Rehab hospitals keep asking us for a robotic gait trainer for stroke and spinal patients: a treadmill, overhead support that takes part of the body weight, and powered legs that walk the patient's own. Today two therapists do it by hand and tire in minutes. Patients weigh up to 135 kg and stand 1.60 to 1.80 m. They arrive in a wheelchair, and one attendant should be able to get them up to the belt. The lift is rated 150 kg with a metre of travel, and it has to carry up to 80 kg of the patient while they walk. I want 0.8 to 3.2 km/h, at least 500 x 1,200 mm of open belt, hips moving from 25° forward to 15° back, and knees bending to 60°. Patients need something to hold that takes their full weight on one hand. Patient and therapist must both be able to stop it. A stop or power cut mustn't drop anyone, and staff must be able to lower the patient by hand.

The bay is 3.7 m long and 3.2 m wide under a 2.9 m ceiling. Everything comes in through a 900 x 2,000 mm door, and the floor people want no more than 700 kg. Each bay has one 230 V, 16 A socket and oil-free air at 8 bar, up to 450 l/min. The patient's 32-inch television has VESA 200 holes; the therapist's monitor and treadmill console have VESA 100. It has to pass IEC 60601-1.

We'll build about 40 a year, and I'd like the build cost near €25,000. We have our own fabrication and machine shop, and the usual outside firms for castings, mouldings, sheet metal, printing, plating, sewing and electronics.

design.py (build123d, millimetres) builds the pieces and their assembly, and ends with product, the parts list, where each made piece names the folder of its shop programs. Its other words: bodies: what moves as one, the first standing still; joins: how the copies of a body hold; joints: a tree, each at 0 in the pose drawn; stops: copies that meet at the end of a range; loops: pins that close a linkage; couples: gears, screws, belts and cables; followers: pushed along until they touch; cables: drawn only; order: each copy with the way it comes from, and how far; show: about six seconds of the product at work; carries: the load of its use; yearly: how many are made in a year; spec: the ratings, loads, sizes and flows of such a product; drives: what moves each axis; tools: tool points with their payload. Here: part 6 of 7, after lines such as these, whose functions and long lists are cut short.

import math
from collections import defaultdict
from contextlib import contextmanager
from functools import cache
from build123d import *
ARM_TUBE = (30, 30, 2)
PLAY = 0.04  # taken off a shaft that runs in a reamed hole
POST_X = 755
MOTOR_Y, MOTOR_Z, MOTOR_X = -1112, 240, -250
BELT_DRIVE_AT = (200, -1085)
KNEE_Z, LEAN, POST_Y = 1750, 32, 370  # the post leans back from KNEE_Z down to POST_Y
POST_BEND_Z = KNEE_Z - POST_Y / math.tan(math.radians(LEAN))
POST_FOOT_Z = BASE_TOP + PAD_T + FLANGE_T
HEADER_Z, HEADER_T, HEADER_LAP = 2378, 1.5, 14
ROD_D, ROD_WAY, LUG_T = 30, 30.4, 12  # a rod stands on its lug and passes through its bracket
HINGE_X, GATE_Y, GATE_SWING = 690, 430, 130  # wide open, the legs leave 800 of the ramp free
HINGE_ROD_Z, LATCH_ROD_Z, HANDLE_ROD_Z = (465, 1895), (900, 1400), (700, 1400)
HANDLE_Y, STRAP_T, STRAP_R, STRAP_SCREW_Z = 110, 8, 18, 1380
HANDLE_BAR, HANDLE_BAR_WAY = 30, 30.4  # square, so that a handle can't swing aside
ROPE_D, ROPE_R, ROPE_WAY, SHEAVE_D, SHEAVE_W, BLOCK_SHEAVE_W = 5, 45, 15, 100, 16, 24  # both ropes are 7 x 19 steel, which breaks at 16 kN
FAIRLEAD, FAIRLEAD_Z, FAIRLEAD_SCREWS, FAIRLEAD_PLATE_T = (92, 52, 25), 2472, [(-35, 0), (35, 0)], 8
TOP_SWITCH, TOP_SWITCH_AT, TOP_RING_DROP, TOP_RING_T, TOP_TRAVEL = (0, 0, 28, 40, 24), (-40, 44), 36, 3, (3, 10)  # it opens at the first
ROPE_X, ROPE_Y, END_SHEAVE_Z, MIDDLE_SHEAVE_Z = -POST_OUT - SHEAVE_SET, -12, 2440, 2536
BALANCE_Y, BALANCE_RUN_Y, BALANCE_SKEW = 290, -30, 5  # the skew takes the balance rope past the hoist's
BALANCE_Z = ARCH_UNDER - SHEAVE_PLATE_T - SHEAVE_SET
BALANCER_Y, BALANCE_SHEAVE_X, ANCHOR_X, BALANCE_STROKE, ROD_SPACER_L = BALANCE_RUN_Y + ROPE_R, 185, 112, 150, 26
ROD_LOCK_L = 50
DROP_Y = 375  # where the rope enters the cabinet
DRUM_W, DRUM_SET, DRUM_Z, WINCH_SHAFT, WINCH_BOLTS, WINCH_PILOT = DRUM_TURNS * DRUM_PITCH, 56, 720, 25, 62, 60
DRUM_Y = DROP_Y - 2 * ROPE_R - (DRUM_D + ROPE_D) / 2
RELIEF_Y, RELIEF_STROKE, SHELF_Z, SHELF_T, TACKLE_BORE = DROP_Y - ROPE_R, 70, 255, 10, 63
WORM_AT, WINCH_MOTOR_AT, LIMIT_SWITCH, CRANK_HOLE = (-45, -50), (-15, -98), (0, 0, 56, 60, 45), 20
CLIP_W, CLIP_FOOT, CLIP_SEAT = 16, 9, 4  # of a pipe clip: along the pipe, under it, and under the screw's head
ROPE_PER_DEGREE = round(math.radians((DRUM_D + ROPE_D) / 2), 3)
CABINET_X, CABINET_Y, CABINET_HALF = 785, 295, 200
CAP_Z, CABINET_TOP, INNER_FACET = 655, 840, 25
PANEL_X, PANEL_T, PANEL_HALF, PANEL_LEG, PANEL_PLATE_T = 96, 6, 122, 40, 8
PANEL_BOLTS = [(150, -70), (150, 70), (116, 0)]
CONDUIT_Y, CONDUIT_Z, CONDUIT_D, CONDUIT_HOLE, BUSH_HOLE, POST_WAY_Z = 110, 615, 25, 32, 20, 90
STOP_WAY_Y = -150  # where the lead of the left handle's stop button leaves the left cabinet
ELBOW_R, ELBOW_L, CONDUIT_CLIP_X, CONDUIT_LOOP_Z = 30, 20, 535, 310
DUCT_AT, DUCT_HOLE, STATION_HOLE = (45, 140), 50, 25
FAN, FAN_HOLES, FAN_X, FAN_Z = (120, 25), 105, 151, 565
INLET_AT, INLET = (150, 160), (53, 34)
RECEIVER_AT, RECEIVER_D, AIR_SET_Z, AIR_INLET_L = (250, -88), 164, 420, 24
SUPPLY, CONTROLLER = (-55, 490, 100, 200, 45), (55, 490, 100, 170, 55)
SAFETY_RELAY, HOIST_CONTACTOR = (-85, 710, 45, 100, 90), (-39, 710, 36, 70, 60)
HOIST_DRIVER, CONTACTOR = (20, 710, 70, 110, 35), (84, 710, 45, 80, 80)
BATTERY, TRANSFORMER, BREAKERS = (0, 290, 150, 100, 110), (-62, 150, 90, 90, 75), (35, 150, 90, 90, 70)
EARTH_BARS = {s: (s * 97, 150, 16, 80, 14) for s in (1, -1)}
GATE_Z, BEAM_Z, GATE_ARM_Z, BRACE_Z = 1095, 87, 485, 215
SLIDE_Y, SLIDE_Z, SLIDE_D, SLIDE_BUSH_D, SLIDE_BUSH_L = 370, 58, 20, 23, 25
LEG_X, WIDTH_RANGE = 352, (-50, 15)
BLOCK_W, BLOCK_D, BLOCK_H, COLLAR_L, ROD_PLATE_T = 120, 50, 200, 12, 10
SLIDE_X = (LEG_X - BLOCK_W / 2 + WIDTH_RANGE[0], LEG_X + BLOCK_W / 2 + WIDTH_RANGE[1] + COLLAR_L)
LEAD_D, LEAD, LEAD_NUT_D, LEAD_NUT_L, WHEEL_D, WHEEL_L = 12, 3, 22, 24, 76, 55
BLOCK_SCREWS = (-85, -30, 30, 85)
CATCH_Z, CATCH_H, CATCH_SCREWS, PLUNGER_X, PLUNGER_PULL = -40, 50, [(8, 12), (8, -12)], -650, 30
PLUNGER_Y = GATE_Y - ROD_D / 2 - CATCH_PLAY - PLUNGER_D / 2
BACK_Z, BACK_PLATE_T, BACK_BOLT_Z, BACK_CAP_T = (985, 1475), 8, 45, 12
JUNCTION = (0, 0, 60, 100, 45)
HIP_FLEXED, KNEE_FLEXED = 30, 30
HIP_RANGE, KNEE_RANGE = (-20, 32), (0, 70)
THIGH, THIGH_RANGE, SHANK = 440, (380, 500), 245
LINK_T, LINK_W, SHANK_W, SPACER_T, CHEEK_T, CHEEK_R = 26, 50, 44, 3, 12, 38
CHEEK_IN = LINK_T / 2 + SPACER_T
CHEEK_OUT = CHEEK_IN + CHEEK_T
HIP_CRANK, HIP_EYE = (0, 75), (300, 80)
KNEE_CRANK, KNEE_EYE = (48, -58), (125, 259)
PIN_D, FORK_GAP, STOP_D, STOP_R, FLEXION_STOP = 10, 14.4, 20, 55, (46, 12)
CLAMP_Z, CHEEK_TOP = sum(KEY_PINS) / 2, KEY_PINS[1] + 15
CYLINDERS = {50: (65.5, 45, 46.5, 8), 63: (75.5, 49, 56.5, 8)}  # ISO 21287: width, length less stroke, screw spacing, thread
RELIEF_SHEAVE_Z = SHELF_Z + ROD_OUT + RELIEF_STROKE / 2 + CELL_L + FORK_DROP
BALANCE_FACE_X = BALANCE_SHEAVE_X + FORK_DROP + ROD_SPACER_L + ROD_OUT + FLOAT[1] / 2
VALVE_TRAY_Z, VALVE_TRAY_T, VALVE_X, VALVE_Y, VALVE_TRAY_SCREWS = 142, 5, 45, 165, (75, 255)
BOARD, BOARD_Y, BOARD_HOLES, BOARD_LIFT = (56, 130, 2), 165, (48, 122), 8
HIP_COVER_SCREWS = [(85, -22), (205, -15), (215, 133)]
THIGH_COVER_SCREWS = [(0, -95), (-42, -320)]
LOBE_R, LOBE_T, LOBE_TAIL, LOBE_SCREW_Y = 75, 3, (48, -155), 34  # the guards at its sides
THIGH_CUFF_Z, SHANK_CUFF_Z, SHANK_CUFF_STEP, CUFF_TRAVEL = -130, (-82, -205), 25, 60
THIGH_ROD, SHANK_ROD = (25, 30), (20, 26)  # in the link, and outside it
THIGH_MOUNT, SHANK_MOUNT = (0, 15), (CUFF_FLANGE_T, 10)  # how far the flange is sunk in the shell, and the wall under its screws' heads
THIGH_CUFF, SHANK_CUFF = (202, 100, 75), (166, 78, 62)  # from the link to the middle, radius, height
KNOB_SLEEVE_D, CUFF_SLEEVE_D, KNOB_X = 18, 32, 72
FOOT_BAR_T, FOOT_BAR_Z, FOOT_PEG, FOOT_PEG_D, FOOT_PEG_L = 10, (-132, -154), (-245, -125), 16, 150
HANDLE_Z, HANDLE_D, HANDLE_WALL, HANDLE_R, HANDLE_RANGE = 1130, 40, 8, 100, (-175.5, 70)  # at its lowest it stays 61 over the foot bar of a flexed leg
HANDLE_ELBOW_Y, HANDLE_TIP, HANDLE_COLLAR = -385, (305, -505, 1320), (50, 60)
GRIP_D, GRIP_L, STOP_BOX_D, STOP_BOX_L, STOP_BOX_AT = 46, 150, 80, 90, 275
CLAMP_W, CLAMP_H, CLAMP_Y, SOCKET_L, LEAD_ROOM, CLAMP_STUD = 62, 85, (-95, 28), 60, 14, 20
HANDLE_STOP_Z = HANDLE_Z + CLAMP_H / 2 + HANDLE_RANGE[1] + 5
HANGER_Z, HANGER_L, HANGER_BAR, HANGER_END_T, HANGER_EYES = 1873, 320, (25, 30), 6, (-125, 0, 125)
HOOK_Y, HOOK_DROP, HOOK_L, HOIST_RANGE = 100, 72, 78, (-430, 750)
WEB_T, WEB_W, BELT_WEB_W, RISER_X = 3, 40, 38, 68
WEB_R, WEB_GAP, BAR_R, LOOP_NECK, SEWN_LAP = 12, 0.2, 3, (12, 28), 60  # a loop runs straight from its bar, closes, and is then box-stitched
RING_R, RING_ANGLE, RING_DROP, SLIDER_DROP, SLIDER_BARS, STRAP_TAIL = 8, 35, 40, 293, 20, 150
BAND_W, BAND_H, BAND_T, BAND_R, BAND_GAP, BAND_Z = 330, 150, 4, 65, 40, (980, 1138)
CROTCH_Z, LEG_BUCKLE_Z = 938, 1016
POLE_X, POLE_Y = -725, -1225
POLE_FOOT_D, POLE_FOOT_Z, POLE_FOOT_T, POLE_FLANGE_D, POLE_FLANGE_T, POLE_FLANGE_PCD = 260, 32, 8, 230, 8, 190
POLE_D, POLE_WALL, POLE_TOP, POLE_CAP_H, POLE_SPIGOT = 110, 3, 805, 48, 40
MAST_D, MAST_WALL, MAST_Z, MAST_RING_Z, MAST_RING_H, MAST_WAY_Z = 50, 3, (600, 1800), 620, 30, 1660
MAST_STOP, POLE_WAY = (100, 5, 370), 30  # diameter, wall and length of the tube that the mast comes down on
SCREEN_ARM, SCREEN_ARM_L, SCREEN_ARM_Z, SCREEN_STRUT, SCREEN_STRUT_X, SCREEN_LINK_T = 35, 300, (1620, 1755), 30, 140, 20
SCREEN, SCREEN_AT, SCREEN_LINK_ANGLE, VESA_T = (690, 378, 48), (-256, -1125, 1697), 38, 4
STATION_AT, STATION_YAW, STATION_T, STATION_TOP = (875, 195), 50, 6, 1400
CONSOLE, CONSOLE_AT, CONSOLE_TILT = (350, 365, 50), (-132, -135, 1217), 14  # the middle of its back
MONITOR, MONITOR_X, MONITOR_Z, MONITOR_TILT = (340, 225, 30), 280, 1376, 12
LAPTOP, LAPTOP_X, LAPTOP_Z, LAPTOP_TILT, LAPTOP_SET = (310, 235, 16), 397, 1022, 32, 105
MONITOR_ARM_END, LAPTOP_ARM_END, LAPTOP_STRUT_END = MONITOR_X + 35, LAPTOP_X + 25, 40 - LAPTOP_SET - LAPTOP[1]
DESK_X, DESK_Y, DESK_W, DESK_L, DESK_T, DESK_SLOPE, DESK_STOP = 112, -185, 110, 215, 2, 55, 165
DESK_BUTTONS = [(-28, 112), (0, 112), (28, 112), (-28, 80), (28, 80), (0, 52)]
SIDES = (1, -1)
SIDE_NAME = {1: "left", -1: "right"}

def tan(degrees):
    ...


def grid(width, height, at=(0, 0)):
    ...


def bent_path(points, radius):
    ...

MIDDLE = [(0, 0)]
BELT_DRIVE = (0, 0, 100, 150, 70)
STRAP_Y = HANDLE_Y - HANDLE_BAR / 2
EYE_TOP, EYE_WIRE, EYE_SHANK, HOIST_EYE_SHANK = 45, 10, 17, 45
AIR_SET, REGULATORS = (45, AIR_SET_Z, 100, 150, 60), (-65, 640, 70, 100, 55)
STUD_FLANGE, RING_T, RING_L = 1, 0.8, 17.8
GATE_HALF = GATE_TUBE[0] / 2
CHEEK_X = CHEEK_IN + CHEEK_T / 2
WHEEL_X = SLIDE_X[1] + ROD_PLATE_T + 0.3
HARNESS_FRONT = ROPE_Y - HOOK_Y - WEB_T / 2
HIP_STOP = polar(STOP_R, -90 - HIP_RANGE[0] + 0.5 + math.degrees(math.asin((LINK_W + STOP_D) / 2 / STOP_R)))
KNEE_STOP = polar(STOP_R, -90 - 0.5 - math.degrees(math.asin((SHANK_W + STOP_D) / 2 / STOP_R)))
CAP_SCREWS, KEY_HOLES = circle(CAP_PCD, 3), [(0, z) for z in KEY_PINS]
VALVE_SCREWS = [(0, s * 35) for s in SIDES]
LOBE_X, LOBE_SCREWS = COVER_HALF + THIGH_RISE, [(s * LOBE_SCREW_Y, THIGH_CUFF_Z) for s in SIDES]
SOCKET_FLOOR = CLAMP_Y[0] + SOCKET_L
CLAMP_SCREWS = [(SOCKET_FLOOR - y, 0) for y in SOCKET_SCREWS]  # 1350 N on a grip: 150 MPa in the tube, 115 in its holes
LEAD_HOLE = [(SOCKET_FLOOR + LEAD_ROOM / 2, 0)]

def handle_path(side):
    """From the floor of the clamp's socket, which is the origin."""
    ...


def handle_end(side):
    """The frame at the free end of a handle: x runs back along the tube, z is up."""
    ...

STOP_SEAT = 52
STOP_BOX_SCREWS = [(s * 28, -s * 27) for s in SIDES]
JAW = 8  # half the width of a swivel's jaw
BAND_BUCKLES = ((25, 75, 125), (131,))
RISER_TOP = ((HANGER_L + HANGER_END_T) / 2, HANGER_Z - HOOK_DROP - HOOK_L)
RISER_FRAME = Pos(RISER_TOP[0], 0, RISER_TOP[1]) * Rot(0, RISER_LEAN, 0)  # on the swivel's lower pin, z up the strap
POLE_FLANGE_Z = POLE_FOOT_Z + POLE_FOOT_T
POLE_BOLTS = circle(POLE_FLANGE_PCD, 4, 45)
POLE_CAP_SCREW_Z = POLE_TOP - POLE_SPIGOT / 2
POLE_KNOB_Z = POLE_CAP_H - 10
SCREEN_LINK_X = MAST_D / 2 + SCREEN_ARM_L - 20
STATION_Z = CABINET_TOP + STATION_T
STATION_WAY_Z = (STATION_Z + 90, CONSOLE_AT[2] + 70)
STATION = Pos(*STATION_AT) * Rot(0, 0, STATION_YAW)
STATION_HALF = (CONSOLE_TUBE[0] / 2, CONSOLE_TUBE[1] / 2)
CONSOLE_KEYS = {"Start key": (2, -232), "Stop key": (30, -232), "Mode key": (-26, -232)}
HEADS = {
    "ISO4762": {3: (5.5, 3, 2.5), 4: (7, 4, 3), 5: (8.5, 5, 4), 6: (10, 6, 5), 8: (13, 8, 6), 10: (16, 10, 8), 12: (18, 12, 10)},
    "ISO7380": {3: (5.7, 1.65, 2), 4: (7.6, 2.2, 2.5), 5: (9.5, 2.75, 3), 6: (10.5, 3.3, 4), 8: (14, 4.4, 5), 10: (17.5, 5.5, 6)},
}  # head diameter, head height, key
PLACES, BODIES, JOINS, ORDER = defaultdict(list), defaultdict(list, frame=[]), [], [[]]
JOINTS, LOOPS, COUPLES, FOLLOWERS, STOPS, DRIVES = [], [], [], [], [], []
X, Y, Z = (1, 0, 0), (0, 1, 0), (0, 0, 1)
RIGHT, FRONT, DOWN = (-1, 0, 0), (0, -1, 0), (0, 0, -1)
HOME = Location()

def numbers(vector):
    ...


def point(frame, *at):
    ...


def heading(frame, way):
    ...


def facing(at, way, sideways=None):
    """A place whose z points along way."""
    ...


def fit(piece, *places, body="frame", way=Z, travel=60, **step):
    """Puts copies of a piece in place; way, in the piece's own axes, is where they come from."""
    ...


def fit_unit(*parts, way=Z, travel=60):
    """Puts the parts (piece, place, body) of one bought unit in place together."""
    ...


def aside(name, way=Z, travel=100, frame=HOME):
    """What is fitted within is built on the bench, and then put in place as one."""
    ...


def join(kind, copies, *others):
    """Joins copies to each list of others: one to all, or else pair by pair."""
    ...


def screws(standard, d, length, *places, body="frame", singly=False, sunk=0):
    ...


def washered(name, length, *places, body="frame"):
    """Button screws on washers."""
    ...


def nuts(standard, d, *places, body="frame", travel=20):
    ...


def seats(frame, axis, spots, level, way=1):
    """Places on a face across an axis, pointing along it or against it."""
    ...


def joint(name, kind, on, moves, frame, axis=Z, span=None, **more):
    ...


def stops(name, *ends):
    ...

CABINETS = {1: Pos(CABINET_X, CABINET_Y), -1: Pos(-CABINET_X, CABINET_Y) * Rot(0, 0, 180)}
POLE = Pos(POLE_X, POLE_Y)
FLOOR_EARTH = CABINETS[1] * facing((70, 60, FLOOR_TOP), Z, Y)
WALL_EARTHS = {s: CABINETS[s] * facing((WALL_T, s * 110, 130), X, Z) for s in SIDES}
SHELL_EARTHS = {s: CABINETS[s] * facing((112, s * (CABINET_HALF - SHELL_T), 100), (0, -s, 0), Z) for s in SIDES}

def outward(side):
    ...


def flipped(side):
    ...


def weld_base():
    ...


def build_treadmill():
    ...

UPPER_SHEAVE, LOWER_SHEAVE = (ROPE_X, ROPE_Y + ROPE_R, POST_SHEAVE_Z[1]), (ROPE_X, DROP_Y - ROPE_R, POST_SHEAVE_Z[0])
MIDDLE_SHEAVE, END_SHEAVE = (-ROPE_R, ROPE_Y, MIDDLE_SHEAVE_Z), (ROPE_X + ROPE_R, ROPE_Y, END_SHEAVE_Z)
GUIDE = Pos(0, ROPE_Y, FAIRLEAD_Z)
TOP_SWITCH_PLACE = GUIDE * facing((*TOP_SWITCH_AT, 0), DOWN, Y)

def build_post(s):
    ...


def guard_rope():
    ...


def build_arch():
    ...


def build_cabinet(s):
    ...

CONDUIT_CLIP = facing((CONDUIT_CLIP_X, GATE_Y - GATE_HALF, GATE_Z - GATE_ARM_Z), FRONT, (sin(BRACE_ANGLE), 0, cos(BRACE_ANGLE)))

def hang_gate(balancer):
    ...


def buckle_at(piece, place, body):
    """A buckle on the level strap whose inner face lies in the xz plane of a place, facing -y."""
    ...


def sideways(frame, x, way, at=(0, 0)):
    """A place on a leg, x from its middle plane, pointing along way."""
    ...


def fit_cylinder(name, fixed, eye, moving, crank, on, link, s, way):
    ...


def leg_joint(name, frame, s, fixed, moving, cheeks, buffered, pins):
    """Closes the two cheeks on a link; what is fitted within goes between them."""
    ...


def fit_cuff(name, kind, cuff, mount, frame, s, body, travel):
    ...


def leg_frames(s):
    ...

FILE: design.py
def build_leg(s, plates):
    side = SIDE_NAME[s]
    housing, upper, lower, shin, lead = (f"{side} {part}" for part in ("hip housing", "thigh", "lower thigh", "shank", "width screw"))
    hip, thigh, knee, shank = leg_frames(s)
    block = Pos(s * LEG_X, SLIDE_Y, GATE_Z) * outward(s)
    with aside(f"{side} leg", FRONT, 80):
        shank_link = fit("Shank link", shank, body=shin)
        knee_drive = fit_cylinder(f"{side} knee", knee, KNEE_EYE, shank, KNEE_CRANK, lower, shin, s, Y)
        with leg_joint(f"{side} knee", knee, s, lower, shin, ("Inner knee cheek", "Outer knee cheek"), [KNEE_STOP], [KNEE_EYE, *KEY_HOLES]):
            liner = lambda way: fit("Slide liner", knee * Pos(LINK_T / 2 if way > 0 else -CHEEK_IN, 0, 0), body=lower, way=(s, 0, 0))
            liner(-s)
            thigh_link = fit("Thigh link", thigh, body=upper, way=(s, 0, 0))
            key = fit("Slide key", knee, body=lower, way=(s, 0, 0), travel=50)
            liners = liner(s)
        hip_drive = fit_cylinder(f"{side} hip", hip, HIP_EYE, thigh, HIP_CRANK, housing, upper, s, Z)
        with leg_joint(f"{side} hip", hip, s, housing, upper, ("Hip cheek", "Hip cheek"), [HIP_STOP, FLEXION_STOP], [HIP_EYE]):
            pass
        with aside(f"{side} slide block", Y):
            slide = fit("Slide block", block, body=housing)
            bushes = [block * facing((way * (BLOCK_W / 2 - SLIDE_BUSH_L), 0, z), (way, 0, 0)) for way in SIDES for z in (-SLIDE_Z, SLIDE_Z)]
            join("press", fit("Slide bush", *bushes, body=housing, travel=30), slide)
            nut = join("press", fit("Width nut", block * facing((BLOCK_W / 2 - LEAD_NUT_L, 0, 0), X), body=housing, travel=30), slide)
        screws("ISO4762", 6, 70, *seats(Pos(s * LEG_X, SLIDE_Y, GATE_Z), "y", [(way * CHEEK_X, z) for way in SIDES for z in BLOCK_SCREWS], BLOCK_D / 2), body=housing)
        tray = hip * Pos(0, 0, VALVE_TRAY_Z)
        with aside(f"{side} valve tray"):
            fit("Valve tray", tray, body=housing)
            valves = [tray * Pos(way * VALVE_X, VALVE_Y, VALVE_TRAY_T) for way in SIDES]
            fit("Leg valve", *valves, body=housing)
            screws("ISO4762", 4, 12, *[seat for valve in valves for seat in seats(valve, "z", VALVE_SCREWS, -VALVE_TRAY_T, -1)], body=housing)
            board = tray * Pos(0, BOARD_Y, VALVE_TRAY_T + BOARD_LIFT)
            fit("Board pillar", *seats(board, "z", grid(*BOARD_HOLES), -BOARD_LIFT), body=housing, travel=10)
            fit("Leg board", board, body=housing)
            screws("ISO4762", 3, 6, *seats(board, "z", grid(*BOARD_HOLES), BOARD[2]), body=housing)
        screws("ISO4762", 4, 12, *seats(tray, "z", [(way * CHEEK_X, y) for way in SIDES for y in VALVE_TRAY_SCREWS], VALVE_TRAY_T), body=housing)
        for way, which in ((s, "outer"), (-s, "inner")):
            fit(f"{side.title()} {which} thigh cover", thigh, body=upper, path=[heading(thigh, (0, 0, -10)), [way * 80, 0, 0]])
            screws("ISO4762", 5, 16, *seats(thigh, "x", THIGH_COVER_SCREWS, way * (LINK_T / 2 + 5), way), body=upper)
            fit(f"{side.title()} {which} hip cover", hip, body=housing, way=(way, 0, 0), travel=80)
            screws("ISO4762", 5, 16, *seats(hip, "x", HIP_COVER_SCREWS, way * (CHEEK_OUT + 5), way), body=housing)
            fit("Hip guard", thigh * Pos(LOBE_X if way > 0 else -LOBE_X - LOBE_T, 0, 0), body=upper, way=(way, 0, 0), travel=15)
            screws("TAPPING", 4.2, 13, *seats(thigh, "x", LOBE_SCREWS, way * (LOBE_X + LOBE_T), way), body=upper)
        fit("Clamp sleeve", sideways(knee, s * CHEEK_OUT, s, (0, CLAMP_Z)), body=lower)
        fit("Long knob", sideways(knee, s * KNOB_X, s, (0, CLAMP_Z)), body=lower, travel=105)
        fit("Foot bar", shank * Pos(-LINK_T / 2 - FOOT_BAR_T if s > 0 else LINK_T / 2, 0, 0), body=shin, way=(-s, 0, 0))
        screws("ISO4762", 6, 25, *seats(shank, "x", [(0, z) for z in FOOT_BAR_Z], -s * (LINK_T / 2 + FOOT_BAR_T), -s), body=shin)
        fit("Ball knob", sideways(shank, -s * LINK_T / 2, s, FOOT_PEG), body=shin, travel=30)
        fit("Foot peg", sideways(shank, -s * (LINK_T / 2 + FOOT_BAR_T), -s, FOOT_PEG), body=shin, travel=20)
        fit_cuff(f"{side} thigh cuff", "Thigh", THIGH_CUFF, THIGH_MOUNT, thigh * Pos(0, 0, THIGH_CUFF_Z), s, upper, 75)
        fit("Cuff sleeve", sideways(thigh, s * LINK_T / 2, s, (0, THIGH_CUFF_Z)), body=upper, travel=65)
        fit("Cuff knob", sideways(thigh, s * KNOB_X, s, (0, THIGH_CUFF_Z)), body=upper, travel=85)
        for z, which in zip(SHANK_CUFF_Z, ("calf", "ankle")):
            cuff, level = f"{side} {which} cuff", shank * Pos(0, 0, z)
            rod = fit_cuff(cuff, "Shank", SHANK_CUFF, SHANK_MOUNT, level, s, cuff, LINK_T + CUFF_TRAVEL + 4)
            washered("Wide washer M8", 20, sideways(level, s * (LINK_T / 2 + CUFF_TRAVEL), s), body=cuff)
            knob = fit("Clamp knob", *seats(level, "y", MIDDLE, -(SHANK_ROD[0] - PLAY) / 2 - CLAMP_STUD, -1), body=shin, travel=25)
            joint(cuff, "slide", shin, cuff, level, (-s, 0, 0), [0, CUFF_TRAVEL], holds_by=[knob[0], rod])
            stops(cuff, (0, rod, shank_link[0]), (CUFF_TRAVEL, f"Wide washer M8-{len(PLACES['Wide washer M8'])}", shank_link[0]))
    fit("Slide rod", *[facing((s * SLIDE_X[0], SLIDE_Y, GATE_Z + z), (s, 0, 0)) for z in (-SLIDE_Z, SLIDE_Z)], body="gate", travel=SLIDE_X[1] - SLIDE_X[0] + 15)
    screws("ISO4762", 8, 25, *seats(HOME, "x", [(SLIDE_Y, GATE_Z + z) for z in (-SLIDE_Z, SLIDE_Z)], s * (SLIDE_X[0] - ROD_PLATE_T), -s), body="gate")
    axis = facing((0, SLIDE_Y, GATE_Z), (s, 0, 0), Z)
    collar = fit("Width collar", axis * Pos(0, 0, SLIDE_X[1] - COLLAR_L), body=lead, way=X, travel=120)
    ORDER[-1][-1].update({"from": list(FRONT), "travel": 40})
    screw = fit("Width screw", axis, body=lead, travel=125)
    fit("Handwheel", axis * Pos(0, 0, WHEEL_X), body=lead, travel=40)
    screws("ISO4026", 6, 6, *seats(axis, "x", [(0, SLIDE_X[1] - COLLAR_L / 2), (0, WHEEL_X + 12)], LEAD_D / 2 + 6), body=lead, singly=True)
    joint(f"{side} width", "slide", "gate", housing, block, X, list(WIDTH_RANGE))
    joint(f"{side} handwheel", "hinge", "gate", lead, axis * Pos(0, 0, WHEEL_X), Z, [-WIDTH_RANGE[1] * 360 / LEAD, -WIDTH_RANGE[0] * 360 / LEAD])
    COUPLES.append({"follows": f"{side} width", "drive": f"{side} handwheel", "ratio": -LEAD / 360, "between": [nut[0], screw[0]], "unit": True})
    stops(f"{side} width", (WIDTH_RANGE[0], slide[0], plates[0]), (WIDTH_RANGE[1], nut[0], collar[0]))
    joint(f"{side} hip", "hinge", housing, upper, hip, RIGHT, [end - HIP_FLEXED for end in HIP_RANGE])
    joint(f"{side} thigh length", "slide", upper, lower, knee * Pos(0, 0, CLAMP_Z), DOWN, [end - THIGH for end in THIGH_RANGE], holds_by=[liners[0], thigh_link[0]])
    stops(f"{side} thigh length", *[(end - THIGH, key[0], thigh_link[0]) for end in THIGH_RANGE])
    joint(f"{side} knee", "hinge", lower, shin, knee, X, [end - KNEE_FLEXED for end in KNEE_RANGE])
    # Stop bushes end both of the hip's ways and the knee's stretch; the cylinder's end buffer ends the knee's bend, at 71 degrees.
    # With a thigh under 400 the controller ends the hip's stretch at 15 degrees, and under 392 at 12, which keeps the knee cylinder's eye 25 under the hip cover.
    # 1057 N of pull on a lever of 60 mm at the least; 1178 N of push on 75 mm at the most
    DRIVES.append({"joint": f"{side} hip", "by": hip_drive, "rated": 63, "peak": 88, "speed": 120, "brake": False})
    DRIVES.append({"joint": f"{side} knee", "by": knee_drive, "rated": 63, "peak": 88, "speed": 250, "brake": False})


def handle_root(s):
    return Pos(s * POST_X, HANDLE_Y + SOCKET_FLOOR, HANDLE_Z)


def stop_button(place, panel, body="frame"):
    fit_unit(("Stop button body", place, body), ("Stop button head", place, body), travel=30)
    fit("Switch nut", place * Pos(0, 0, -panel) * flipped(-1), body=body, travel=26)


def build_handle(s):
    body = f"{SIDE_NAME[s]} handle"
    clamp_at, tip = Pos(s * POST_X, HANDLE_Y, HANDLE_Z) * flipped(s), handle_root(s) * handle_end(s)
    with aside(f"{body} rod", (-s, 0, 0), 70):
        rod = fit("Handle rod", Pos(s * POST_X, HANDLE_Y, HANDLE_ROD_Z[0]))
        spacer = fit("Handle spacer", Pos(s * POST_X, HANDLE_Y, HANDLE_ROD_Z[0] + LUG_T), travel=HANDLE_ROD_Z[1] - HANDLE_ROD_Z[0])
        clamp = fit("Handle clamp", clamp_at, body=body, way=(0, 0, s), travel=320)
        stop = screws("ISO4762", 6, 12, facing((s * POST_X, HANDLE_Y + HANDLE_BAR / 2, HANDLE_STOP_Z), Y))
        knob = fit("Clamp knob", *seats(clamp_at, "x", MIDDLE, -HANDLE_BAR / 2 - CLAMP_STUD, -1), body=body, travel=25)
        fit("Handle bush", *seats(clamp_at, "x", LEAD_HOLE, -CLAMP_W / 2, -1), body=body, travel=12)
    screws("ISO4762", 10, 30, facing((s * POST_X, HANDLE_Y, HANDLE_ROD_Z[0] - LUG_T), DOWN))
    screws("ISO4762", 8, 30, facing((s * POST_X, STRAP_Y - STRAP_T, STRAP_SCREW_Z), FRONT))
    with aside(body, FRONT, SOCKET_L + 5):
        tube = fit(f"{SIDE_NAME[s].title()} handle", handle_root(s), body=body)
        join("glue", fit("Grip", tip * Rot(0, 90, 0), body=body, way=DOWN, travel=GRIP_L + 5), tube)
        join("glue", fit("Handle cap", tip * Rot(0, -90, 0), body=body, travel=20), tube)
        join("glue", fit("Handle collar", handle_root(s) * facing((0, -SOCKET_L, 0), FRONT), body=body, way=DOWN, travel=SOCKET_L + HANDLE_COLLAR[1] + 5), tube)
        box = tip * Pos(STOP_BOX_AT, 0, 0)
        with aside(f"{SIDE_NAME[s]} stop box", Z, 40, box):
            top = fit("Stop box top", box, body=body)
            stop_button(box * Pos(0, 0, STOP_SEAT), 3, body)
        join("clamp", top + fit("Stop box bottom", box, body=body, way=DOWN), tube)
        screws("TAPPING", 4.2, 25, *seats(box, "z", STOP_BOX_SCREWS, -10, -1), body=body)
    screws("ISO4762", 10, 60, *seats(clamp_at, "x", CLAMP_SCREWS, CLAMP_W / 2), body=body)
    joint(body, "slide", "frame", body, Pos(s * POST_X, HANDLE_Y, HANDLE_Z), Z, list(HANDLE_RANGE), holds_by=[knob[0], rod[0]])
    join("rests", spacer, [f"Handle shoe-{1 if s > 0 else 2}"])
    stops(body, (HANDLE_RANGE[0], clamp[0], spacer[0]), (HANDLE_RANGE[1], clamp[0], stop[0]))


def hang_harness(winch, drum):
    centre, h = Pos(0, ROPE_Y, 0), dict(body="hanger")
    with aside("harness", FRONT, 400):
        bar = fit("Hanger bar", centre * Pos(0, 0, HANGER_Z), **h)
        join("weld", fit("Hanger end", *[centre * outward(s) * Pos(HANGER_L / 2, 0, HANGER_Z) for s in SIDES], way=X, **h), bar)
        fit("Eye bolt", *[centre * Pos(x, 0, HANGER_Z + HANGER_BAR[1] / 2) for x in HANGER_EYES if x], travel=20, **h)
        fit("Hoist eye", centre * Pos(0, 0, HANGER_Z + HANGER_BAR[1] / 2), travel=50, **h)
        nuts("ISO7040", 10, centre * facing((0, 0, HANGER_Z - HANGER_BAR[1] / 2), DOWN), **h)
        corners = [centre * outward(s) * Pos(0, way * HOOK_Y, 0) for s in SIDES for way in SIDES]
        risers = []
        for corner, way in zip(corners, SIDES * 2):
            hook, top = corner * Pos(RISER_TOP[0], 0, HANGER_Z - HOOK_DROP), corner * RISER_FRAME * outward(way)
            fit("Swivel", hook, way=DOWN, travel=25, **h)
            screws("ISO4762", 6, 25, *seats(hook, "x", MIDDLE, JAW), **h)
            nuts("ISO7040", 6, *seats(hook, "x", MIDDLE, -JAW, -1), **h)
            with aside(f"riser {len(risers) + 1}", DOWN, 30):
                fit("Delta ring", top, **h)
                slider = fit("Slider", top * Pos(0, 0, -SLIDER_DROP), way=Y, **h)
                strap = join("clamp", fit("Hanger strap", top, in_place="threaded", **h), slider)  # ring and slider are captive in the sewn loops
                risers += fit("Riser", corner, in_place="threaded", **h)
                join("glue", fit("Riser pad", top * Pos(0, -BAR_R - WEB_T, 0), way=FRONT, travel=20, **h), strap)
            screws("ISO4762", 6, 25, *seats(hook, "y", [(0, -HOOK_L)], JAW), **h)
            nuts("ISO7040", 6, *seats(hook, "y", [(0, -HOOK_L)], -JAW, -1), **h)
        bands = [join("sew", fit("Harness band", centre * Pos(0, 0, z), way=DOWN, travel=350, **h), risers) for z in BAND_Z[::-1]]
        tabs = []
        for s, riser in zip(SIDES, risers[1:3]):
            buckle = fit("Buckle", facing((s * RISER_X, HARNESS_FRONT, LEG_BUCKLE_Z), FRONT, DOWN), travel=20, **h)
            tabs += join("clamp", join("sew", fit("Buckle tab", Pos(s * RISER_X, 0, 0), in_place="threaded", **h), [riser]), buckle)
            join("clamp", buckle, join("sew", fit("Leg strap", Pos(s * RISER_X, 0, 0), in_place="threaded", **h), bands[1]))
        for z, levels, lift in zip(BAND_Z[::-1], BAND_BUCKLES, (WEB_T, 2 * WEB_T + WEB_GAP)):
            for level in levels:
                front = Pos(0, HARNESS_FRONT - lift, z + level)
                buckle = buckle_at("Belt buckle", front, "hanger")
                for s, tab in zip(SIDES, tabs):
                    join("clamp", buckle, join("sew", fit("Harness belt", front * flipped(s), in_place="threaded", **h), [tab]))
    strike = FAIRLEAD_Z - TOP_RING_DROP - TOP_RING_T + TOP_TRAVEL[0] + HOIST_RANGE[0]
    FOLLOWERS.append({"joint": "top switch", "between": ["Top switch ring-1", *fit("Rope stop", centre * Pos(0, 0, strike), **h)], "toward": -1})
    joint("hoist", "cord", "frame", "hanger", GUIDE, DOWN, list(HOIST_RANGE))
    COUPLES.append({"follows": "hoist", "drive": "winch", "ratio": ROPE_PER_DEGREE, "drum": drum})
    # 150 kg with the hanger, on the rope's 45 mm radius, asks 69 N m; the driver's current limit is 95 N m, which is 2.1 kN; 8 rpm is 38 mm a second.
    # Nothing between drum and worm can slip: the worm holds 8.9 kN on the rope. The top switch ends the lift with the hanger bar 1990 over the belt.
    DRIVES.append({"joint": "winch", "by": winch, "rated": 95, "peak": 95, "speed": 48, "brake": True})


def build_pole():
    with aside("pole"):
        plate = fit("Pole flange", POLE * Pos(0, 0, POLE_FLANGE_Z))
        join("weld", fit("Pole tube", POLE), plate)
        join("snap", fit("Pole bush", POLE * Pos(0, 0, POLE_FLANGE_Z), way=DOWN, travel=20), plate)
        stop = join("rests", fit("Mast stop", POLE * Pos(0, 0, POLE_FLANGE_Z + POLE_FLANGE_T), travel=POLE_TOP), plate)
    screws("ISO7380", 8, 16, *seats(POLE, "z", POLE_BOLTS, POLE_FLANGE_Z + POLE_FLANGE_T))
    m, top = dict(body="mast"), POLE * Pos(0, 0, POLE_TOP)
    with aside("mast", Z, 600):
        mast = fit("Mast", POLE, **m)
        guide = fit("Mast guide", POLE * Pos(0, 0, MAST_RING_Z), way=DOWN, travel=60, **m)
        screws("ISO4026", 8, 16, *seats(POLE, "x", [(0, MAST_RING_Z + MAST_RING_H / 2)], MAST_D / 2 + 16), **m)
        cap = fit("Pole cap", top, travel=1050)
        join("press", fit("Mast plug", POLE * Pos(0, 0, MAST_Z[1]), travel=20, **m), mast)
        join("press", fit("Mast end bush", POLE * facing((0, 0, MAST_Z[0]), DOWN), travel=20, **m), mast)
        join("snap", fit("Mast bush", POLE * facing((0, MAST_D / 2, MAST_WAY_Z), FRONT), way=DOWN, travel=15, **m), mast)
    for way in SIDES:
        screws("ISO7380", 5, 16, *seats(POLE, "y", [(0, POLE_CAP_SCREW_Z)], way * POLE_D / 2, way))
    knob = fit("Short knob", *seats(top, "x", [(0, POLE_KNOB_Z)], MAST_D / 2 + 40), travel=20)
    back, level = Pos(*SCREEN_AT) * outward(-1), SCREEN_ARM_Z[0] + SCREEN_ARM / 2
    with aside("screen arm", X):
        arms = fit("Screen arm", POLE * Pos(MAST_D / 2, 0, SCREEN_ARM_Z[0]), **m)
        strut = join("weld", fit("Screen strut", POLE * Pos(SCREEN_STRUT_X, 0, level), **m), arms)
        join("weld", fit("Screen arm", POLE * Pos(MAST_D / 2, 0, SCREEN_ARM_Z[1]), **m), strut)
        with aside("screen link", X, 60):
            link = fit("Screen link", POLE * Pos(SCREEN_LINK_X, 0, level) * Rot(0, 0, SCREEN_LINK_ANGLE), **m)
            spider = join("weld", fit("Screen spider", back * Pos(0, VESA_T, 0), way=FRONT, **m), link)
            join("weld", fit("Screen plate", back, way=FRONT, **m), spider)
        for z, way in zip(SCREEN_ARM_Z, (-1, 1)):
            screws("ISO7380", 8, 55, *seats(POLE, "z", [(SCREEN_LINK_X, 0)], z + way * SCREEN_ARM / 2, way), **m)
    seat = math.sqrt((MAST_D / 2 - MAST_WALL) ** 2 - (HEADS["ISO4762"][8][0] / 2) ** 2)  # the heads bear on the inside of the mast
    screws("ISO4762", 8, 20, *seats(POLE, "x", [(0, z) for z in SCREEN_ARM_Z], seat, -1), sunk=MAST_D, **m)
    fit("Patient screen", back, way=FRONT, **m)
    screws("ISO7380", 6, 12, *seats(back, "y", grid(200, 200), VESA_T), **m)
    span = [POLE_FLANGE_Z + POLE_FLANGE_T + MAST_STOP[2] - MAST_RING_Z, POLE_TOP - POLE_SPIGOT - MAST_RING_Z - MAST_RING_H]
    joint("screen height", "slide", "frame", "mast", top, Z, span, holds_by=[knob[0], mast[0]])
    stops("screen height", (span[0], guide[0], stop[0]), (span[1], guide[0], cap[0]))


CONSOLE_PLACE = STATION * Pos(*CONSOLE_AT) * Rot(-CONSOLE_TILT, 0, 0)
MONITOR_ARM = STATION * Pos(0, 0, MONITOR_Z) * Rot(-MONITOR_TILT, 0, 0)
MONITOR_PLACE = MONITOR_ARM * Pos(MONITOR_X, -ARM_TUBE[0] / 2 - VESA_T, 0)
LAPTOP_ARM = STATION * Pos(0, 0, LAPTOP_Z) * Rot(LAPTOP_TILT, 0, 0)
LAPTOP_PLACE = LAPTOP_ARM * Pos(LAPTOP_X, -LAPTOP_SET, ARM_TUBE[1] / 2 + DESK_T)
DESK = STATION * Pos(DESK_X, DESK_Y, STATION_Z) * Rot(DESK_SLOPE, 0, 0)


def build_station():
    with aside("station", X, 300, STATION):
        base = fit("Station base", STATION * Pos(0, 0, CABINET_TOP))
        post = join("weld", fit("Station post", STATION), base)
        join("weld", fit("Button desk", DESK), base)
        arm = join("weld", fit("Console arm", STATION * Pos(-25, 0, CONSOLE_AT[2]), way=FRONT), post)
        join("weld", fit("Console plate", CONSOLE_PLACE, way=FRONT), arm)
        arm = join("weld", fit("Monitor arm", MONITOR_ARM, way=X), post)
        join("weld", fit("Monitor plate", MONITOR_PLACE, way=FRONT), arm)
        lower = join("weld", fit("Laptop arm", LAPTOP_ARM, way=X), post)
        strut = join("weld", fit("Laptop strut", LAPTOP_ARM * Pos(LAPTOP_X, 0, 0), way=FRONT), lower)
        tray = join("weld", fit("Laptop tray", LAPTOP_ARM * Pos(LAPTOP_X, 0, ARM_TUBE[1] / 2)), strut)
        ends = MONITOR_ARM * facing((MONITOR_ARM_END, 0, 0), X, Y), LAPTOP_ARM * facing((LAPTOP_ARM_END, 0, 0), X, Y), LAPTOP_ARM * facing((LAPTOP_X, LAPTOP_STRUT_END, 0), FRONT, X)
        join("press", fit("Arm plug", *ends, travel=20), arm + lower + strut)
        join("press", fit("Station plug", STATION * Pos(0, 0, STATION_TOP), travel=20), post)
        join("snap", fit("Station bush", *[STATION * facing((0, STATION_HALF[1], z), FRONT) for z in STATION_WAY_Z], way=DOWN, travel=15), post)
        fit("Push button", *seats(DESK, "z", DESK_BUTTONS, 0), travel=25)
        for seat in seats(DESK, "z", DESK_BUTTONS, -DESK_T, -1):
            fit("Switch nut", seat, path=[numbers(Vector(heading(seat, Z)) * 21), numbers(Vector(heading(DESK, Y)) * 180)])
        stop_button(DESK * Pos(0, DESK_STOP, 0), DESK_T)
        fit_unit(*[(piece, CONSOLE_PLACE, "frame") for piece in ("Console case", "Console face", "Console display", "Safety key", *CONSOLE_KEYS)], way=FRONT)
        screws("ISO4762", 4, 12, *seats(CONSOLE_PLACE, "y", grid(100, 100), VESA_T))
        fit("Monitor", MONITOR_PLACE, way=FRONT)
        screws("ISO4762", 4, 12, *seats(MONITOR_PLACE, "y", grid(100, 100), VESA_T))
    screws("ISO7380", 8, 20, *seats(CABINETS[1], "z", PANEL_BOLTS, STATION_Z))
    join("rests", fit("Laptop", LAPTOP_PLACE), tray)


def build():
    weld_base()
    build_treadmill()
    for s in SIDES:
        build_post(s)
    balancer = build_arch()
    build_cabinet(1)
    winch, drum = build_cabinet(-1)
    guard_rope()
    plates = hang_gate(balancer)
    build_leg(1, plates[:2])
    build_leg(-1, plates[2:])
    for s in SIDES:
        build_handle(s)
    build_station()
    hang_harness(winch, drum)
    build_pole()


build()

#
# Rails
#   230 V 16 A   inlet (breaker switch, filter) > 30 mA breaker > D10 for the contactor and belt drive (1000 W, 5.4 A), C6 for the power supply
#                (480 W, 2.3 A), C6 for the patient screen's isolating transformer (50 W, 0.3 A): 8 A
#   earth        inlet > earth bar on each panel > a stud on the base, on each cabinet wall and on each shell; each mains cable has its earth core
#   24 V 20 A    power supply, backed by the 7 Ah battery > safety relay > leg boards; > hoist contactor > hoist driver; > fans; > controller >
#                regulators, console, monitor and laptop. The gate, the legs and the handles carry nothing above 24 V.
#   5 V 0.5 A    a converter on each leg board > its two encoders, two load cells and four pressure sensors
#   air          inlet with check valve > receiver > air set > its branch, at 8 bar > regulators (relief at 7 bar, balancer, both rod locks),
#                and > its regulator, at 6 bar > dump valve > conduit > junction
#                box > leg valves. A stride sweeps 0.92 l; 45 strides a minute, at 3.2 km/h, ask 290 l/min at 6 bar, and relief and balancer 25.
#                The inlet takes 400 l/min of cooled, oil-free air at 8 bar, from the clinic's line or a 3 kW compressor in a cabinet of its own,
#                on its own mains circuit; that is left out, and the lines end at the inlet.
# Drives and sensors
#   belt motor and encoder        belt drive (15 A peak), fed through the contactor; CAN from the controller
#   winch motor, brake, encoder   hoist driver (20 A), fed through the hoist contactor; the brake closes without power
#   top switch, cam limit switch  safety relay, which bars lifting; the cam's lower contact goes to the hoist driver, in the winch's cable
#   leg valves                    leg board: 24 V through its watchdog's switch, 0 to 10 V set value, two pressure signals back
#   leg encoders, load cells      leg board, which is on the controller's CAN bus through the conduit
#   rope load cell, stroke sensors of relief and balancer   controller, by way of the regulators' plug; over 2 kN on the rope it stops the lift
#   rod locks' release valves     safety relay, by their own cable; the controller may also shut each lock, and shuts the relief's for lifting
#   six desk buttons              controller, by their own cable
# Stop circuit, in two channels
#   handle buttons, desk button,  safety relay > belt: safe torque off, and its contactor; > hoist: the driver's enable, and its contactor;
#   console's safety key,         > legs: their 24 V, and the dump valve; > both rod locks. The legs go limp, and the patient hangs where he
#   air under 5 bar               stood, on the relief's lock and the winch's worm. The hand crank lowers him 400 in 70 turns.
#   gate sensor and latch contact safety relay > the same, but the hoist still runs: the patient is lifted in with the gate open
#   hoist's final limits          safety relay > the driver's enable, and the hoist contactor
#   Each contactor's mirror contact returns in its coil's cable, and the valves' switches in theirs: one that sticks bars the next start.
#   The relay signals each stop to the controller. At a spasm the controller itself halts belt and legs, and lifts.
# Plugs, cable ties, the ropes' thimbles and swages, and the balance rope's turnbuckle and snap hook are left off

CABLES = []
LEAD_FINISH, MAINS, EARTH, AIR, ROPE = "grey rubber", "black rubber", "#b8c820 rubber", "#2a6fc0 plastic", "steel"


def on(frame, *points, body="frame"):
    return [(body, Vector(point(frame, *p))) for p in points]


def cable(d, finish, *runs, radius=None):
    """A cable along straight runs, rounded at each corner."""
    way = [station for run in runs for station in run]
    sides = [b - a for (_, a), (_, b) in zip(way, way[1:])]
    room = [side.length / (1 if k in (0, len(sides) - 1) else 2) for k, side in enumerate(sides)]
    through = [(*way[0], sides[0])]
    for k, (body, corner) in enumerate(way[1:-1]):
        back = min((radius or 4 * d) * tan(sides[k].get_angle(sides[k + 1]) / 2), room[k], room[k + 1])
        through += [(body, corner - sides[k].normalized() * back, sides[k]), (body, corner + sides[k + 1].normalized() * back, sides[k + 1])]
    through.append((*way[-1], sides[-1]))
    through = through[:1] + [b for a, b in zip(through, through[1:]) if (b[1] - a[1]).length > 0.01]
    CABLES.append({"d": d, "finish": finish, "through": [[body, numbers(at), numbers(ahead.normalized())] for body, at, ahead in through]})

def reeve_ropes():
    (_, y0, z0), (_, y1, z1), x = LOWER_SHEAVE, UPPER_SHEAVE, ROPE_X
    lean = math.degrees(math.atan2(y0 - y1, z1 - z0) + math.asin(2 * ROPE_R / math.hypot(y0 - y1, z1 - z0)))
    slope = math.degrees(math.atan2(MIDDLE_SHEAVE_Z - END_SHEAVE_Z, MIDDLE_SHEAVE[0] - END_SHEAVE[0]))
    low, wrap = RELIEF_SHEAVE_Z - ROPE_R, ROPE_R * tan(lean / 2)
    over = (x, ROPE_Y, END_SHEAVE_Z + ROPE_R * tan(45 - slope / 2)), (0, ROPE_Y, MIDDLE_SHEAVE_Z + ROPE_R * tan(45 + slope / 2))
    cable(ROPE_D, ROPE, on(HOME, (x, RELIEF_Y - ROPE_R, DRUM_Z)), on(HOME, (x, RELIEF_Y - ROPE_R, low), (x, DROP_Y, low), body="relief rod"),
          on(HOME, (x, DROP_Y, z0 + wrap), (x, ROPE_Y, z1 - wrap), *over), on(GUIDE, (0, 0, 0)), on(HOME, (0, ROPE_Y, HANGER_Z + HANGER_BAR[1] / 2 + EYE_TOP), body="hanger"), radius=ROPE_R)
    # The balance rope is unhooked from the back post before the gate is swung open.
    cable(ROPE_D, ROPE, on(HOME, (0, BALANCE_Y, BACK_Z[1] + BACK_CAP_T + EYE_TOP), body="gate"), on(HOME, (0, BALANCE_Y, BALANCE_Z), ((BALANCE_Y - BALANCE_RUN_Y) * tan(BALANCE_SKEW), BALANCE_RUN_Y, BALANCE_Z)),
          on(HOME, *[(BALANCE_SHEAVE_X + ROPE_R, BALANCER_Y + way * ROPE_R, BALANCE_Z) for way in (-1, 1)], body="balancer rod"), on(HOME, (ANCHOR_X, BALANCER_Y + ROPE_R, BALANCE_Z)), radius=ROPE_R)


def terminal(unit, y, reach):
    """A lead's first two points, out of the terminal row of a unit on a cabinet's panel."""
    z = unit[1] + 10 - unit[3] / 2
    return (PANEL_X + PANEL_T + unit[4] - 8, unit[0] + y, z), (reach, unit[0] + y, z)


def top_terminal(unit, x, y, rise=30):
    """The same, out of the row on a unit's top."""
    z = unit[1] + unit[3] / 2
    return (x, unit[0] + y, z), (x, unit[0] + y, z + rise)


def duct(s, lane, z, end=-1):
    """From a height in a cabinet down through the hole in its floor, at its front end or its rear."""
    x, y = s * (CABINET_X + DUCT_AT[0] + 7 * lane[0]), CABINET_Y + end * DUCT_AT[1] + 10 * lane[1]
    return on(HOME, (x, y, z), (x, y, 40 - 7 * lane[0]))


def crossing(lane, left, right, end=-1):
    return duct(1, lane, left, end) + duct(-1, lane, right, end)[::-1]


def wire_earths():
    def to_bar(s, z, x=146):
        y, face = EARTH_BARS[s][0], PANEL_X + PANEL_T + EARTH_BARS[s][4]
        return on(CABINETS[s], (x, s * 138, z), (x, y, z), (face, y, z))

    def from_stud(place):
        return on(place, (RING_L, 0, STUD_FLANGE + 2), (RING_L + 25, 0, STUD_FLANGE + 2))

    cable(3, EARTH, on(CABINETS[1], (140, CABINET_HALF - 35, 152)), to_bar(1, 152, 140))
    cable(3, EARTH, from_stud(FLOOR_EARTH), on(CABINETS[1], (85, 138, 118)), to_bar(1, 118))
    cable(3, EARTH, to_bar(1, 170)[::-1], crossing((0, 0), 170, 170, 1), to_bar(-1, 170))
    for s in SIDES:
        cable(3, EARTH, from_stud(WALL_EARTHS[s]), on(CABINETS[s], (72, s * 112, 182), (90, s * 138, 182)), to_bar(s, 182))
        cable(3, EARTH, from_stud(SHELL_EARTHS[s]), to_bar(s, 134))


def wire_cabinets():
    left, right = CABINETS[1], CABINETS[-1]
    board, (near, far) = PANEL_X + PANEL_T + BREAKERS[4], (BREAKERS[0] + way * BREAKERS[2] / 2 for way in SIDES)
    cable(8, MAINS, on(left, (INLET_AT[0], CABINET_HALF - 35, INLET_AT[1]), (INLET_AT[0], near, INLET_AT[1])))
    cable(6, MAINS, on(left, (150, far, 160), (150, TRANSFORMER[0] + TRANSFORMER[2] / 2, 160)))
    cable(6, MAINS, on(left, (board, 10, 180), (200, 10, 180), (200, -112, 180), (180, -112, 340), *terminal(SUPPLY, -35, 180)[::-1]))
    cable(8, MAINS, on(left, (board, 55, 180), (205, 55, 180), (205, 115, 180), (205, 115, 600), *terminal(CONTACTOR, 11, 205)[::-1]))
    cable(6, LEAD_FINISH, on(left, *terminal(SUPPLY, -20, 200), (200, -60, BATTERY[1] + BATTERY[3] / 2)))
    cable(4, LEAD_FINISH, on(left, *terminal(SUPPLY, 35, 175), *terminal(CONTROLLER, -38, 175)[::-1]))
    cable(6, LEAD_FINISH, on(left, *terminal(SUPPLY, 20, 185), *terminal(HOIST_CONTACTOR, 0, 185)[::-1]))
    cable(6, LEAD_FINISH, on(left, *terminal(HOIST_CONTACTOR, 9, 200), *terminal(HOIST_DRIVER, -22, 200)[::-1]))
    cable(4, LEAD_FINISH, on(left, *terminal(SUPPLY, 0, 206), *terminal(SAFETY_RELAY, 8, 206)[::-1]))
    cable(4, LEAD_FINISH, on(left, *terminal(CONTROLLER, -28, 170), *terminal(HOIST_DRIVER, 22, 170)[::-1]))
    # the safety relay: both contactors, the signal to the controller, the dump valve with the pressure switch, the hoist's final limits and enable, and the rod locks
    cable(4, LEAD_FINISH, on(left, *terminal(SAFETY_RELAY, 12, 218), *terminal(CONTACTOR, 0, 218)[::-1]))
    cable(4, LEAD_FINISH, on(left, *terminal(SAFETY_RELAY, 16, 210), *terminal(HOIST_CONTACTOR, -9, 210)[::-1]))
    cable(4, LEAD_FINISH, on(left, *terminal(SAFETY_RELAY, 4, 228), *terminal(CONTROLLER, 2, 228)[::-1]))
    cable(4, LEAD_FINISH, on(left, *terminal(SAFETY_RELAY, 0, 200), (200, -60, 608), (200, 135, 608), (150, 150, 490)), crossing((-1, 1), 470, 455, 1), on(right, (150, -150, 455), (150, -100, 455), (118, -70, 455), (118, -5, 455)))
    cable(4, LEAD_FINISH, on(left, *terminal(SAFETY_RELAY, -4, 222), (222, -60, 598), (210, 135, 598), (150, 150, 470)), crossing((1, 0), 450, 565, 1), on(right, (158, -150, 565), (158, 5, 565), (215, 5, 565), (215, 5, DRUM_Z), (215, CABINET_Y - DRUM_Y - LIMIT_SWITCH[3] / 2, DRUM_Z)))
    cable(4, LEAD_FINISH, on(left, *top_terminal(SAFETY_RELAY, 125, 14), *top_terminal(HOIST_DRIVER, 125, 0, 25)[::-1]))
    cable(4, LEAD_FINISH, on(left, *top_terminal(SAFETY_RELAY, 150, -14), (150, -135, 790), (140, -150, 690), (60, -165, 690)), crossing((1, -1), 670, 520), on(right, (170, 150, 520), (170, -15, 520), *terminal(REGULATORS, 10, 170)[::-1]))
    fan_x, fan_y, fan_low, fan_top = FAN_X, CABINET_HALF - FAN[1] / 2, FAN_Z - FAN[0] / 2, FAN_Z + FAN[0] / 2
    cable(4, LEAD_FINISH, on(left, *terminal(SUPPLY, 10, 195), (195, fan_y, 400), (fan_x, fan_y, 480), (fan_x, fan_y, fan_low)))
    cable(4, LEAD_FINISH, on(right, *terminal(REGULATORS, -25, 162), (162, -160, 645), (fan_x, -fan_y, 645), (fan_x, -fan_y, fan_top)))
    motor = CABINET_Y - DRUM_Y - WINCH_MOTOR_AT[0], DRUM_Z + WINCH_MOTOR_AT[1]
    # to the right cabinet: winch, regulators with the load cell and the stroke sensors
    cable(8, MAINS, on(left, *terminal(HOIST_DRIVER, 0, 160), (160, HOIST_DRIVER[0], 612), (160, -150, 612)), crossing((-1, -1), 590, motor[1]), on(right, (250, 155, motor[1]), (250, motor[0] + 40, motor[1])))
    cable(6, LEAD_FINISH, on(left, *terminal(CONTROLLER, -18, 215), (215, 37, 365), (160, -150, 365)), crossing((1, 0), 365, 540), on(right, (150, 145, 540), (150, -40, 540), (150, -40, 590)))
    cable(4, LEAD_FINISH, on(right, *terminal(REGULATORS, 25, 166), (160, -140, 505), (75, -145, 400), (75, -145, SHELF_Z - 110), (75, -72.75, SHELF_Z - 110)))
    cable(4, LEAD_FINISH, on(right, (125, -90, 590), (125, -90, 560), (155, -100, 545), (150, -140, 520), (55, -140, 420)), on(right, (55, -110, SHELF_Z + 60), (55, -48, SHELF_Z + 60), body="relief rod"))
    # to the treadmill (mains, CAN, and both channels of safe torque off) and the patient's screen
    drive = BELT_DRIVE_AT[1] + BELT_DRIVE[2] / 2
    for d, finish, start, lane, x, level in (
        (8, MAINS, (*terminal(CONTACTOR, -11, 205), (205, 73, 625), (160, 150, 600)), (1, 1), 250, 580),
        (6, LEAD_FINISH, (*terminal(CONTROLLER, 38, 185), (160, 150, 415)), (-1, 0), 230, 400),
        (4, LEAD_FINISH, (*top_terminal(SAFETY_RELAY, 160, 14, 40), (160, 130, 800), (150, 135, 690)), (0, -1), 240, 680),
    ):
        floor = duct(1, lane, level, 1)
        y, z = tuple(floor[-1][1])[1:]
        cable(d, finish, on(left, *start), floor, on(HOME, (x, y, z), (x, -770, z), (x, -770, 188), (x, drive, 188)))
    cable(10, "#e07818 rubber", on(HOME, (BELT_DRIVE_AT[0] - 75, -1085, 205), (70, -1085, 205), (70, -1020, 225), (MOTOR_X + 230, -1020, MOTOR_Z), (MOTOR_X + 230, MOTOR_Y + 55, MOTOR_Z)))
    picture = on(left, *terminal(CONTROLLER, 25, 195), (195, 80, 365), (160, 150, 340)) + duct(1, (1, -1), 320, 1)
    power = on(left, (140, TRANSFORMER[0], 195), (140, TRANSFORMER[0], 220), (165, 20, 220), (165, DUCT_AT[1], 220)) + duct(1, (-1, -1), 220, 1)
    for start, x, z in ((picture, 3.2, 33), (power, -3.2, 47)):  # the spare length for raising the mast lies coiled in the mast stop
        cable(6, MAINS, start, on(HOME, (-600, 425, z), (x - 700, -700, 17), (x - 700, -1160, 17)), on(POLE, (x, 0, 14), (x, 0, 120)),
              on(POLE, (x, -12, MAST_Z[0] - 30), (x, -12, MAST_WAY_Z), (x, 70, MAST_WAY_Z), (70, 135, 1635 + 2 * x), (SCREEN_AT[0] - SCREEN[0] / 2 - POLE_X, 135, 1635 + 2 * x), body="mast"))
    # the stop buttons on the handles; their contacts are in series on one input of the relay
    gland = LEAD_ROOM / 2
    runs = {
        1: on(left, *top_terminal(SAFETY_RELAY, 157, -14), (157, -131, 790), (157, -131, 735), (25, -131, 735), (25, STOP_WAY_Y, CONDUIT_Z), (-50, STOP_WAY_Y, CONDUIT_Z)),
        -1: on(left, *terminal(SAFETY_RELAY, -16, 206), (206, -112, 630), (160, -135, 570)) + crossing((-1, 1), 560, 560) + on(right, (38, CONDUIT_Y, CONDUIT_Z), (-50, CONDUIT_Y, CONDUIT_Z)),
    }
    for s, run in runs.items():
        root, handle_body = handle_root(s), f"{SIDE_NAME[s]} handle"
        box = root * handle_end(s) * Pos(STOP_BOX_AT, 0, 0)
        arc = bent_path(handle_path(s), HANDLE_R).edges().filter_by(GeomType.CIRCLE)[0]
        bend = sorted([tuple(arc @ t) for t in (0, 0.25, 0.5, 0.75, 1)], key=lambda at: -at[1])  # from the clamp to the grip
        cable(4, MAINS, run, on(HOME, (s * 700, 60, 560)), on(root, (-s * 62, gland, -120), (-s * 62, gland, 0), (-s * 2, gland, 0), (0, -8, 8.5), (0, -SOCKET_L, 8.5), *bend, body=handle_body),
              on(box, (0, 0, -3), (0, 0, STOP_SEAT - 27), body=handle_body), radius=13)


def into_conduit(y, z):
    """From the left cabinet round the elbow to the conduit's end, y and z off its middle."""
    return [(-3 - ELBOW_R - z, y - CONDUIT_Y, level) for level in (CONDUIT_Z + z, CONDUIT_Z - ELBOW_R)]


def pipe_air():
    left, right = CABINETS[1], CABINETS[-1]
    (ix, iz), (rx, flank) = INLET_AT, (RECEIVER_AT[0], RECEIVER_AT[1] + RECEIVER_D / 2)
    cable(10, AIR, on(right, (ix, AIR_INLET_L - CABINET_HALF, iz), (ix, 45, iz), (rx, 45, iz), (rx, flank, iz)))
    cable(10, AIR, on(right, (rx, flank, 440), (rx, 25, 440), (162, 25, 440)))
    cable(8, AIR, on(right, (140, -5, 440), (140, -55, 440), (140, -55, 590)))
    for d, k, port in ((8, 0, ROD_LOCK_L + 8), (4, 1, 8)):  # to the relief cylinder, and to its rod lock
        x, y, z = 150 - 10 * k, 10 * k - 160, SHELF_Z - port
        cable(d, AIR, on(right, (x, -80, 590), (x, -80, 500 - 12 * k), (x, y, 500 - 12 * k), (55, y, 480 - 12 * k), (55, y, z), (55, -80, z)))
    cable(10, AIR, on(right, (152, 95, 440), (152, 150, 440)), crossing((1, 1), 300, 420)[::-1], on(left, (62, 4 - CONDUIT_Y, 500), (62, 4 - CONDUIT_Y, CONDUIT_Z), *into_conduit(4, 0)))
    # up the left post to the balancer: working air, air that releases the rod lock, and the stroke sensor's lead
    top, way_in, under = HEADER_Z + 35, POST_FOOT_Z + POST_WAY_Z, BALANCE_Z - CYLINDERS[TACKLE_BORE][0] / 2
    post = (640, 265, 47), (640, 265, way_in), (POST_X, 265, way_in), (POST_X, POST_Y, way_in), (POST_X, POST_Y, POST_BEND_Z), (POST_X, 0, KNEE_Z), (POST_X, 0, top), (650, 0, top)
    for d, finish, k, port, drop in ((6, AIR, 0, ROD_LOCK_L + 8, 8), (4, AIR, 1, 8, 8), (4, LEAD_FINISH, -1, 130, 0)):
        bundle = Pos(3 * k, *[2.8 if k else -2.8] * 2)
        cable(d, finish, on(right, (146, -68 + 7 * k, 590), (146, -68 + 7 * k, 310 + 7 * k), (150, 145, 310 + 7 * k)), duct(-1, (-1 + abs(k), 0.4 * k), 310 + 7 * k),
              on(bundle, (560, 155, 47), *post), on(HOME, (BALANCE_FACE_X + port, BALANCER_Y, top), (BALANCE_FACE_X + port, BALANCER_Y, under - drop)))
    # the top switch's lead goes the same way
    cable(4, LEAD_FINISH, on(left, *top_terminal(SAFETY_RELAY, 143, -14), (143, -135, 790), (125, -148, 705), (60, -145, 705)), duct(1, (0, -1), 690), on(Pos(5, -1.5, -1.5), (700, 160, 42), *post, (600, -15, top)),
          on(HOME, (120, -15, top), (60, 45, top)), on(TOP_SWITCH_PLACE, (6, -10, FAIRLEAD_Z - top), (6, -10, TOP_SWITCH[4] - 8)))
    # The conduit takes air, CAN, the relay's 24 V and the gate's switches to the gate. It is clipped at the foot of the brace, and tied along it.
    # Its loop hangs 750 long before the post; the gate, wide open and at full height, takes 600.
    cable(6, LEAD_FINISH, on(left, *terminal(CONTROLLER, -8, 225), (200, -60, 495), (160, -146, 530), (80, -140, 545), (70, -5 - CONDUIT_Y, CONDUIT_Z - 4), *into_conduit(-5, -4)))
    cable(7, LEAD_FINISH, on(left, *terminal(SAFETY_RELAY, -11, 222), (205, -135, 640), (150, -158, 610), (75, -150, CONDUIT_Z + 5), (65, -4 - CONDUIT_Y, CONDUIT_Z + 5), *into_conduit(-4, 5)))
    axis, back = CLIP_FOOT + CONDUIT_D / 2, GATE_Y + GATE_HALF + 25
    brace, mouth = GATE_Y - GATE_HALF - axis, (CABINET_X - 3 - ELBOW_R, CABINET_Y - CONDUIT_Y)
    cable(CONDUIT_D, MAINS, on(HOME, (*mouth, CONDUIT_Z - ELBOW_R), (*mouth, CONDUIT_LOOP_Z), (700, 325, CONDUIT_LOOP_Z), (690, 335, 505)), on(CONDUIT_CLIP, (0, -90, axis), (0, 0, axis), body="gate"),
          on(HOME, (90, brace, GATE_Z - BRACE_Z - 22), (-110, brace - 2, GATE_Z - 240), (-120, back + 30, GATE_Z - 150), (-120, back + 8, GATE_Z + 25), (-JUNCTION[2] / 2, back, GATE_Z + 25), body="gate"), radius=80)
    cable(4, MAINS, on(HOME, (-HINGE_X, GATE_Y + 50, GATE_Z + CATCH_Z), (-HINGE_X, GATE_Y + 70, GATE_Z + CATCH_Z), (-500, GATE_Y + 24, GATE_Z + BEAM_Z), (-20, GATE_Y + 24, GATE_Z + BEAM_Z), (-20, back, GATE_Z + JUNCTION[3] / 2), body="gate"))
    contact = PLUNGER_X + 22, PLUNGER_Y
    cable(4, MAINS, on(HOME, (*contact, GATE_Z + CATCH_Z + 8.5), (*contact, GATE_Z + 20), (contact[0], GATE_Y + 50, GATE_Z + 30), (-500, GATE_Y + 29, GATE_Z + BEAM_Z + 5), (-10, GATE_Y + 29, GATE_Z + BEAM_Z + 5), (-10, back, GATE_Z + JUNCTION[3] / 2), body="gate"))
